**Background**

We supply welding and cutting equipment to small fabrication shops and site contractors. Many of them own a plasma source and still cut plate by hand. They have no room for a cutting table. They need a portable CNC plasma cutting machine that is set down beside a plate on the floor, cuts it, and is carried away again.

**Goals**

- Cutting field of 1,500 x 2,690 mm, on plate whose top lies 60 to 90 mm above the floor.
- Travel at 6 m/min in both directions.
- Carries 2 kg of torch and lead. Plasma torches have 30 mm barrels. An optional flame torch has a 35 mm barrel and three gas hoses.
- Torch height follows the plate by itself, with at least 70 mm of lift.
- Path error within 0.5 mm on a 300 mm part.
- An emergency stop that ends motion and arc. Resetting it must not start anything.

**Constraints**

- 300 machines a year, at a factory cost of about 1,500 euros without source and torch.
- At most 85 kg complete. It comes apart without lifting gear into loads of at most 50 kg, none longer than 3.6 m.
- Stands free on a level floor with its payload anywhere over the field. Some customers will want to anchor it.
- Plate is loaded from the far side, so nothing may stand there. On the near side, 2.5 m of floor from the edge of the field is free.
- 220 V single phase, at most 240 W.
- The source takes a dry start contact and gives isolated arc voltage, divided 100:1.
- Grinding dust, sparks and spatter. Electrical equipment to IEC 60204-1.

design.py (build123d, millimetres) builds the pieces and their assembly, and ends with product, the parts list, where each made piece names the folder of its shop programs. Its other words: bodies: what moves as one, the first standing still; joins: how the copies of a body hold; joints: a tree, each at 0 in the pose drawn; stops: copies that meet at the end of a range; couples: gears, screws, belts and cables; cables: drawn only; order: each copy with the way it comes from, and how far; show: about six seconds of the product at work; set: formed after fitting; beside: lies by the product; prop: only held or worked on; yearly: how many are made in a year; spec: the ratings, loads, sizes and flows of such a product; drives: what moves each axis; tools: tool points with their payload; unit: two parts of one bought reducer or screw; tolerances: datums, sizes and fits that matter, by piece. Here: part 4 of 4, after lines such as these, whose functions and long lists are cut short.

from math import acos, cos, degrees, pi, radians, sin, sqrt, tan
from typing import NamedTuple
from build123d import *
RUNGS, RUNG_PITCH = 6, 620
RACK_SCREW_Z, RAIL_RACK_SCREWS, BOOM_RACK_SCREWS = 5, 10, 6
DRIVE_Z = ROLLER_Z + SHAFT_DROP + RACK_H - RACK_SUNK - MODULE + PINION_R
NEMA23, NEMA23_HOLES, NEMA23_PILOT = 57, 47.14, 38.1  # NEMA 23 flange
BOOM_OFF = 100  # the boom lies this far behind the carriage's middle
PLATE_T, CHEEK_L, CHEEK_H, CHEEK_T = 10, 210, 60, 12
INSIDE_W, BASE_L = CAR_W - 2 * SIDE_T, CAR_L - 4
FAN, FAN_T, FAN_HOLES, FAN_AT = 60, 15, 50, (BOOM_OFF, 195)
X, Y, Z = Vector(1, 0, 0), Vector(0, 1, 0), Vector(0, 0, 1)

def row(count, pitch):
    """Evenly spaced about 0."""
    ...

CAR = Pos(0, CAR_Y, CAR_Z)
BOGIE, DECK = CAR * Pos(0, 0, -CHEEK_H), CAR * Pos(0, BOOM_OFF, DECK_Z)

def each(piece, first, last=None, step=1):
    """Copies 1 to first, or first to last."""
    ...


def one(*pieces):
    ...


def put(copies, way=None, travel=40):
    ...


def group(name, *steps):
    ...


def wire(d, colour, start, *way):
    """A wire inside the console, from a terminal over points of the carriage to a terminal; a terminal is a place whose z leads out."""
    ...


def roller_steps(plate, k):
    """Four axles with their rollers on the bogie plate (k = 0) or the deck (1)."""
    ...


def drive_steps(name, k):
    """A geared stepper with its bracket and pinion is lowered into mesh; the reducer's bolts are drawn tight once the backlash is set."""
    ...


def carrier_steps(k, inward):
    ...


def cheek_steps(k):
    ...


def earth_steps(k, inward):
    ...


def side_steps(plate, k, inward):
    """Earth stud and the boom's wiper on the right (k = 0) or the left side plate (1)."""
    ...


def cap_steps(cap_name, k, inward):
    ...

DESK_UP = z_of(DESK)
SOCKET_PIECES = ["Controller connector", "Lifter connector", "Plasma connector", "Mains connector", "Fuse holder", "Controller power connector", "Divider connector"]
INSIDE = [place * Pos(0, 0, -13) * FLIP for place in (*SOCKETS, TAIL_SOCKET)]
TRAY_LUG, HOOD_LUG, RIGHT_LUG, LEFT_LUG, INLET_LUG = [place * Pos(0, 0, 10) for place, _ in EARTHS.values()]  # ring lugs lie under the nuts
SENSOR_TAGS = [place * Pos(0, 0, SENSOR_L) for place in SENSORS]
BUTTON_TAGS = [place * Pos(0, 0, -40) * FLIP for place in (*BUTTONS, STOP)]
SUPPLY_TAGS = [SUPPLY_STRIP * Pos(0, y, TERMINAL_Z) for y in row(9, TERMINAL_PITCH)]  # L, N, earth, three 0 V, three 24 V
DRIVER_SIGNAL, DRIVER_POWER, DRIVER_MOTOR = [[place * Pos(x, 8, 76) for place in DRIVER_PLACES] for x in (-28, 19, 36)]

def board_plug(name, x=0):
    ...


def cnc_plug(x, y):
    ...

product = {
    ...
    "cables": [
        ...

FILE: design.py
        wire(3, "red", SUPPLY_TAGS[7], ((-80, -80, 76), (-0.3, -0.9, 0)), board_plug("J1", -2.5)),
        wire(5, "red", board_plug("J2", -5), ((-90, -150, 115), (0.7, -0.5, 0.3)), DRIVER_POWER[0]),
        wire(5, "red", board_plug("J2", 5), ((-60, -128, 106), X), ((55, -150, 118), (0.7, -0.7, 0)), DRIVER_POWER[1]),
        wire(4, "red", board_plug("J3", -5), cnc_plug(-100, 10)),
        *[wire(2, colour, board_plug("J7", k), ((k - 130, 0, 150), (0, 0.6, 0.8)), CAR * Pos(FAN_T / 2 - INSIDE_W / 2 + k, FAN_AT[0] - FAN / 2, FAN_AT[1]) * Rot(90, 0, 0))
          for k, colour in ((-2, "red"), (2, "black"))],
        # stop circuit: the stop button's two contacts, reset, and the CNC's stop input
        *[wire(4, "yellow", board_plug("J4", x), ((-90, 10 + k, 180), (0.8, 0.3, 0.5)), ((70, 60 + k, 192), (0.9, 0.4, 0)), BUTTON_TAGS[4] * Pos(0, -k, 0)) for x, k in ((-7.5, 4), (0, -4))],
        wire(4, "yellow", board_plug("J4", 7.5), ((-60, -58, 95), X), ((100, -100, 110), (0.9, -0.3, 0.3)), BUTTON_TAGS[1]),
        wire(3, "yellow", board_plug("J3", 7.5), cnc_plug(-80, 60)),
        # axis sensors, start and pause
        wire(3, "grey", SENSOR_TAGS[0], ((-146, 14, 62), (0.1, -0.6, 0.8)), ((-142, 8, 130), Z), cnc_plug(-108, 70)),
        wire(3, "grey", SENSOR_TAGS[1], ((-120, 60, 28), -Y), ((-120, 12, 70), Z), cnc_plug(-98, 70)),
        *[wire(2, "grey", BUTTON_TAGS[2] * Pos(0, -k, 0), ((108, k - 66, 152), -X), cnc_plug(100, 19 + k)) for k in row(2, 8)],
        *[wire(2, "grey", BUTTON_TAGS[3] * Pos(0, -k, 0), ((108, k - 31, 165), -X), cnc_plug(100, 57 + k)) for k in row(2, 8)],
        # step and direction, motors
        *[wire(5, "grey", cnc_plug(x, -62), plug) for x, plug in zip((-72, 58), DRIVER_SIGNAL)],
        wire(6, "black", DRIVER_MOTOR[0], ((10, -130, 105), (0.6, 0.7, -0.4)), ((122, 10, 58), Y), ((118, 52, 56), (-0.4, 0.9, 0)), ((70, 72, 60), -X), ((20, 92, 62), (-1, 0.2, 0)),
             CAR * Pos(-15, BOOM_OFF, DRIVE_Z - CHEEK_H + NEMA23 / 2)),
        wire(6, "black", DRIVER_MOTOR[1], ((95, -140, 128), (-0.2, 1, 0.1)), ((70, -85, 135), (-0.4, 0.9, 0.2)), DECK * Pos(NEMA23 / 2, -155, DRIVE_Z) * Rot(0, 90, 0)),
        # height controller's supply and lift motor; the CNC's arc output and its link to the height controller
        wire(4, "red", board_plug("J5", -2.5), ((-142, -55, 60), Y), INSIDE[5] * Pos(0, 3, 0)),
        wire(4, "black", INSIDE[5] * Pos(0, -3, 0), ((-142, -35, 85), (0, -0.8, 0.6)), INSIDE[1] * Pos(0, 3, 0)),
        wire(3, "grey", board_plug("J3", 3), cnc_plug(-90, 60)),
        wire(4, "grey", cnc_plug(-100, 40), INSIDE[0] * Pos(0, -3, 0)),
        # lifter's limit switches and earth; divider; plasma start
        wire(3, "black", INSIDE[0] * Pos(2, 0, 0), ((-142, -36, 100), -Y), INSIDE[1] * Pos(-2, -2, 0)),
        wire(2.5, "green", INSIDE[1] * Pos(3, -2, 0), ((-138, -80, 112), -Y), INLET_LUG),
        wire(3, "grey", INSIDE[0] * Pos(-3, 0, 0), ((-112, -50, 78), (0, -0.9, -0.4)), INSIDE[6] * Pos(-3, 0, 0)),
        wire(3, "grey", INSIDE[6] * Pos(3, 0, 0), ((-118, -92, 110), Z), cnc_plug(-90, -10)),
        wire(4, "grey", board_plug("J6"), ((-100, -50, 105), (-0.3, -0.9, 0.1)), INSIDE[2]),
    ],
    # Screws in tapped holes get medium threadlocker. For service, the deck lifts off its dowels with the boom and both side plates, and uncovers the travel drive.
    # Each rack is clamped down on its groove's floor while it is screwed. For carrying, the boom is unplugged and drawn out once its tail stop is off, and the carriage runs off past an end plate.
    "order": [
        group("ladder",
              put("Rail beam-1"), put("Rail rack-1", Z), put(each("Rail rack screw", RAIL_RACK_SCREWS), -X), *carrier_steps(1, -X),
              put(each("Rung", RUNGS), -X), put(each("Rung screw", 2 * RUNGS), X, 60),
              group("left beam", put("Rail beam-2"), put(each("Rail dog", 2), Z), put(each("Dog screw", 2), X), *carrier_steps(2, X)), put("@left beam", -X), put(each("Rung screw", 2 * RUNGS + 1, 4 * RUNGS), -X, 60),
              put(each("Sleeper bolt", 2), -Y, 400), put(each("Sleeper bolt", 3, 4), Y, 400), put(each("Sleeper", 2), -Z, 100), put(each("Sleeper washer", 4), -Z), put(each("Sleeper nut", 4), -Z),
              put(each("Foot", 2), -Z), put(each("End cladding", 2), X, 100), put(each("Foot washer", 4), Z), put(each("Foot screw", 4), Z, 120)),
        put("@ladder"),
        group("bogie", *roller_steps("Bogie plate-1", 0)), put("@bogie", -Y, 1100),
        *drive_steps("travel drive", 1),
        *cheek_steps(1), *cheek_steps(2), put("Base plate-1", Z, 80), put(each("Cheek screw", 4), Z, 100), put("Axis sensor-1", Z), put("Sensor nut-1", Z),
        *[put(each(piece, k, k + 1), way) for k, way in ((1, -Y), (3, Y)) for piece in ("Rail wiper", "Wiper washer", "Rail wiper screw")],
        *[step for k, way in ((1, -Y), (2, Y)) for step in (group(f"rail end {k}", put(f"End plate-{k}"), put(f"Rail buffer-{k}", -way)), put(f"@rail end {k}", way), put(each("End screw", 4 * k - 3, 4 * k), way))],
        group("electrics",
              put("Electrical plate-1"), put(each("Standoff", 6) + each("Plate clinch nut", 6) + one("Earth stud"), -Z), put(one("Power supply", "Supply terminals"), Z), put(each("Supply washer", 4), -Z), put(each("Supply screw", 4), -Z),
              put(one("Mains filter") + each("Filter terminals", 2), Z), put(each("Stepper driver", 2) + one("Relay board", "Toothed washer"), Z),
              put(each("Driver screw", 4) + each("Filter screw", 2) + each("Board screw", 6) + one("Earth nut"), Z, 100)),
        put(each("Spacer", 4), Z), put("@electrics", Z, 80), put(each("Spacer screw", 4), Z, 100),
        *cheek_steps(3), *cheek_steps(4), group("deck", *roller_steps("Boom deck-1", 1), put("Axis sensor-2", -Z), put("Sensor nut-2", -Z)), put("@deck", Z, 60), put(each("Cheek screw", 5, 8), Z, 140),
        group("right wall", *side_steps("Right side-1", 0, -X)), put("@right wall", X), put(each("Side screw", 4), X),
        group("left wall", *side_steps("Left side-1", 1, X), put(each("Side clinch nut", 4), X, 10), put("Fan-1", X), put(one("Fan filter", "Filter mat"), -X), put(each("Fan screw", 4), -X), put(each("Fan nut", 4), X),
              group("sockets", put("Socket plate-1"), *earth_steps(5, X), put(one(*SOCKET_PIECES), -X), put(each("Socket nut", 6) + one("Wide socket nut"), X)),
              put("@sockets", -X), put(each("Socket plate screw", 4), -X)),
        put("@left wall", -X), put(each("Side screw", 5, 8), -X),
        group("boom and lifter",
              put("Boom-1"), put("Boom shaft-1", -Y), put("Boom shaft-2", Y), put("Boom rack-1", Z), put(each("Boom rack screw", BOOM_RACK_SCREWS), Y), put(each("Flag screw", 2), -Z),
              group("tail", put("Tail plate-1"), put("Boom connector-1", -X), put("Socket nut-7", X)), put("@tail", -X), put(each("Tail screw", 2), -X),
              group("back", put("Back plate-1"), put(each("Cap dowel", 4), X), put("Buffer post-1", -X), put("Boom buffer-1", -X),
                    put(each("Limit switch", 2) + one("Lifter terminals", "Grommet"), X), put(each("Switch screw", 2) + each("Terminal screw", 2), X)),
              put("@back", X), put(each("Back plate screw", 4), X),
              group("slide",
                    *cap_steps("Bottom cap-1", 1, Z), put("Guide rod-1", Z, 160),
                    group("nut and screw", put("Crosshead-1"), put("Guide bush-1", Z), put(one("Lead nut", "Lead screw"), Z, 70), put(each("Flange screw", 2), Z, 140),
                          put(one("Bearing outer ring", "Bearing inner ring"), -Z)), put("@nut and screw", Z, 160),
                    group("head", *cap_steps("Top cap-1", 2, -Z), put(["Bearing outer ring-2", "Bearing inner ring-2"], -Z), put("Motor stool-1", Z),
                          group("coupled motor", put(one("Lift motor", "Lift rotor")), put("Coupling-1", -Z), put("Coupling set screw-2", X)), put("@coupled motor", Z), put(each("Lift motor screw", 4), -Z, 60)),
                    put("@head", Z), put("Lift rod-1", Z, 340), put("Crosshead pin-1", X, 60)),  # for the pin, the rod stands on its flats in a slotted block
              put("@slide", X), put(each("Cap screw", 4), -X), put("Coupling set screw-1", X),
              put("Lifter cover-1", X, 80), put(each("Cover screw", 1, 3, 2), -Y), put(each("Cover screw", 2, 4, 2), Y),
              group("cowl", put("Motor cowl-1"), put("Cowl lid-1", Z)), put("@cowl", Z, 100), put(each("Cowl screw", 2), Y),
              group("gas fittings", put("Gas bar-1"), *[put(copy, Z) for copy in each("Gas union", 3)]), put("@gas fittings", Z), put("Gas bar screw-1", Z),
              put("Torch holder-1", -Z), put("Holder screw-1", -Z)),
        put("@boom and lifter", X, 1800),
        group("buffered stop", put("Tail stop-1"), put("Boom buffer-2", X)), put("@buffered stop", -X), put(each("Tail stop screw", 2), -X),
        *drive_steps("reach drive", 2),
        group("console",
              put("Hood-1"), put(each("Hood clinch nut", 6), -X, 10), put(each("Hood clinch nut", 7, 12), X, 10), put(each("Hood clinch nut", 13, 16), -DESK_UP, 10), *earth_steps(2, -DESK_UP),
              put(one("CNC unit", "CNC board", "CNC fascia", "CNC screen", "CNC function keys", "CNC keypad"), DESK_UP, 60), put(each("CNC screw", 4), DESK_UP),
              put("Button strip-1", DESK_UP), put(one("Mains switch", "Reset button", "Start button", "Pause button"), DESK_UP, 60), put(each("Button nut", 4), -DESK_UP, 50),
              put("Stop button-1", Z, 60), put("Button nut-5", -Z, 50),
              put(one("Height controller", "Height board", "Height face", "Height terminals") + each("Height display", 2) + each("Height knob", 3), Z), put(each("Height controller screw", 4), -Z)),
        put("@console", Z, 260), put(each("Hood screw", 6), X), put(each("Hood screw", 7, 12), -X),
        group("sleeved torch", put(one("Torch", "Torch cap")), put("Torch sleeve-1", -Z, 160)), put("@sleeved torch", -Y), put("Clamp cap-1", -Y), put(each("Clamp screw", 2), -Y),
        put(each("Plate support", 2), Z), put("Work plate-1", -Y, 500),
    ],
    "show": [
        {"move": {"lift": 50}, "seconds": 0.6},
        {"move": {"travel": 1500, "reach": 900}, "seconds": 1.5},
        {"move": {"travel": -40, "reach": 100}, "seconds": 1.5},
        {"move": {"lift": 0}, "seconds": 0.6},
        {"move": {"reach": 800}, "seconds": 1, "steady": True},
        {"move": {"travel": -350}, "seconds": 0.5, "steady": True},
        {"move": {"reach": 100}, "seconds": 1, "steady": True},
        {"move": {"travel": -40}, "seconds": 0.5, "steady": True},
    ],
    "beside": one("Work plate") + each("Plate support", 2),
    "spec": {"grams": 82000, "volts": 220, "watts": 240},
}
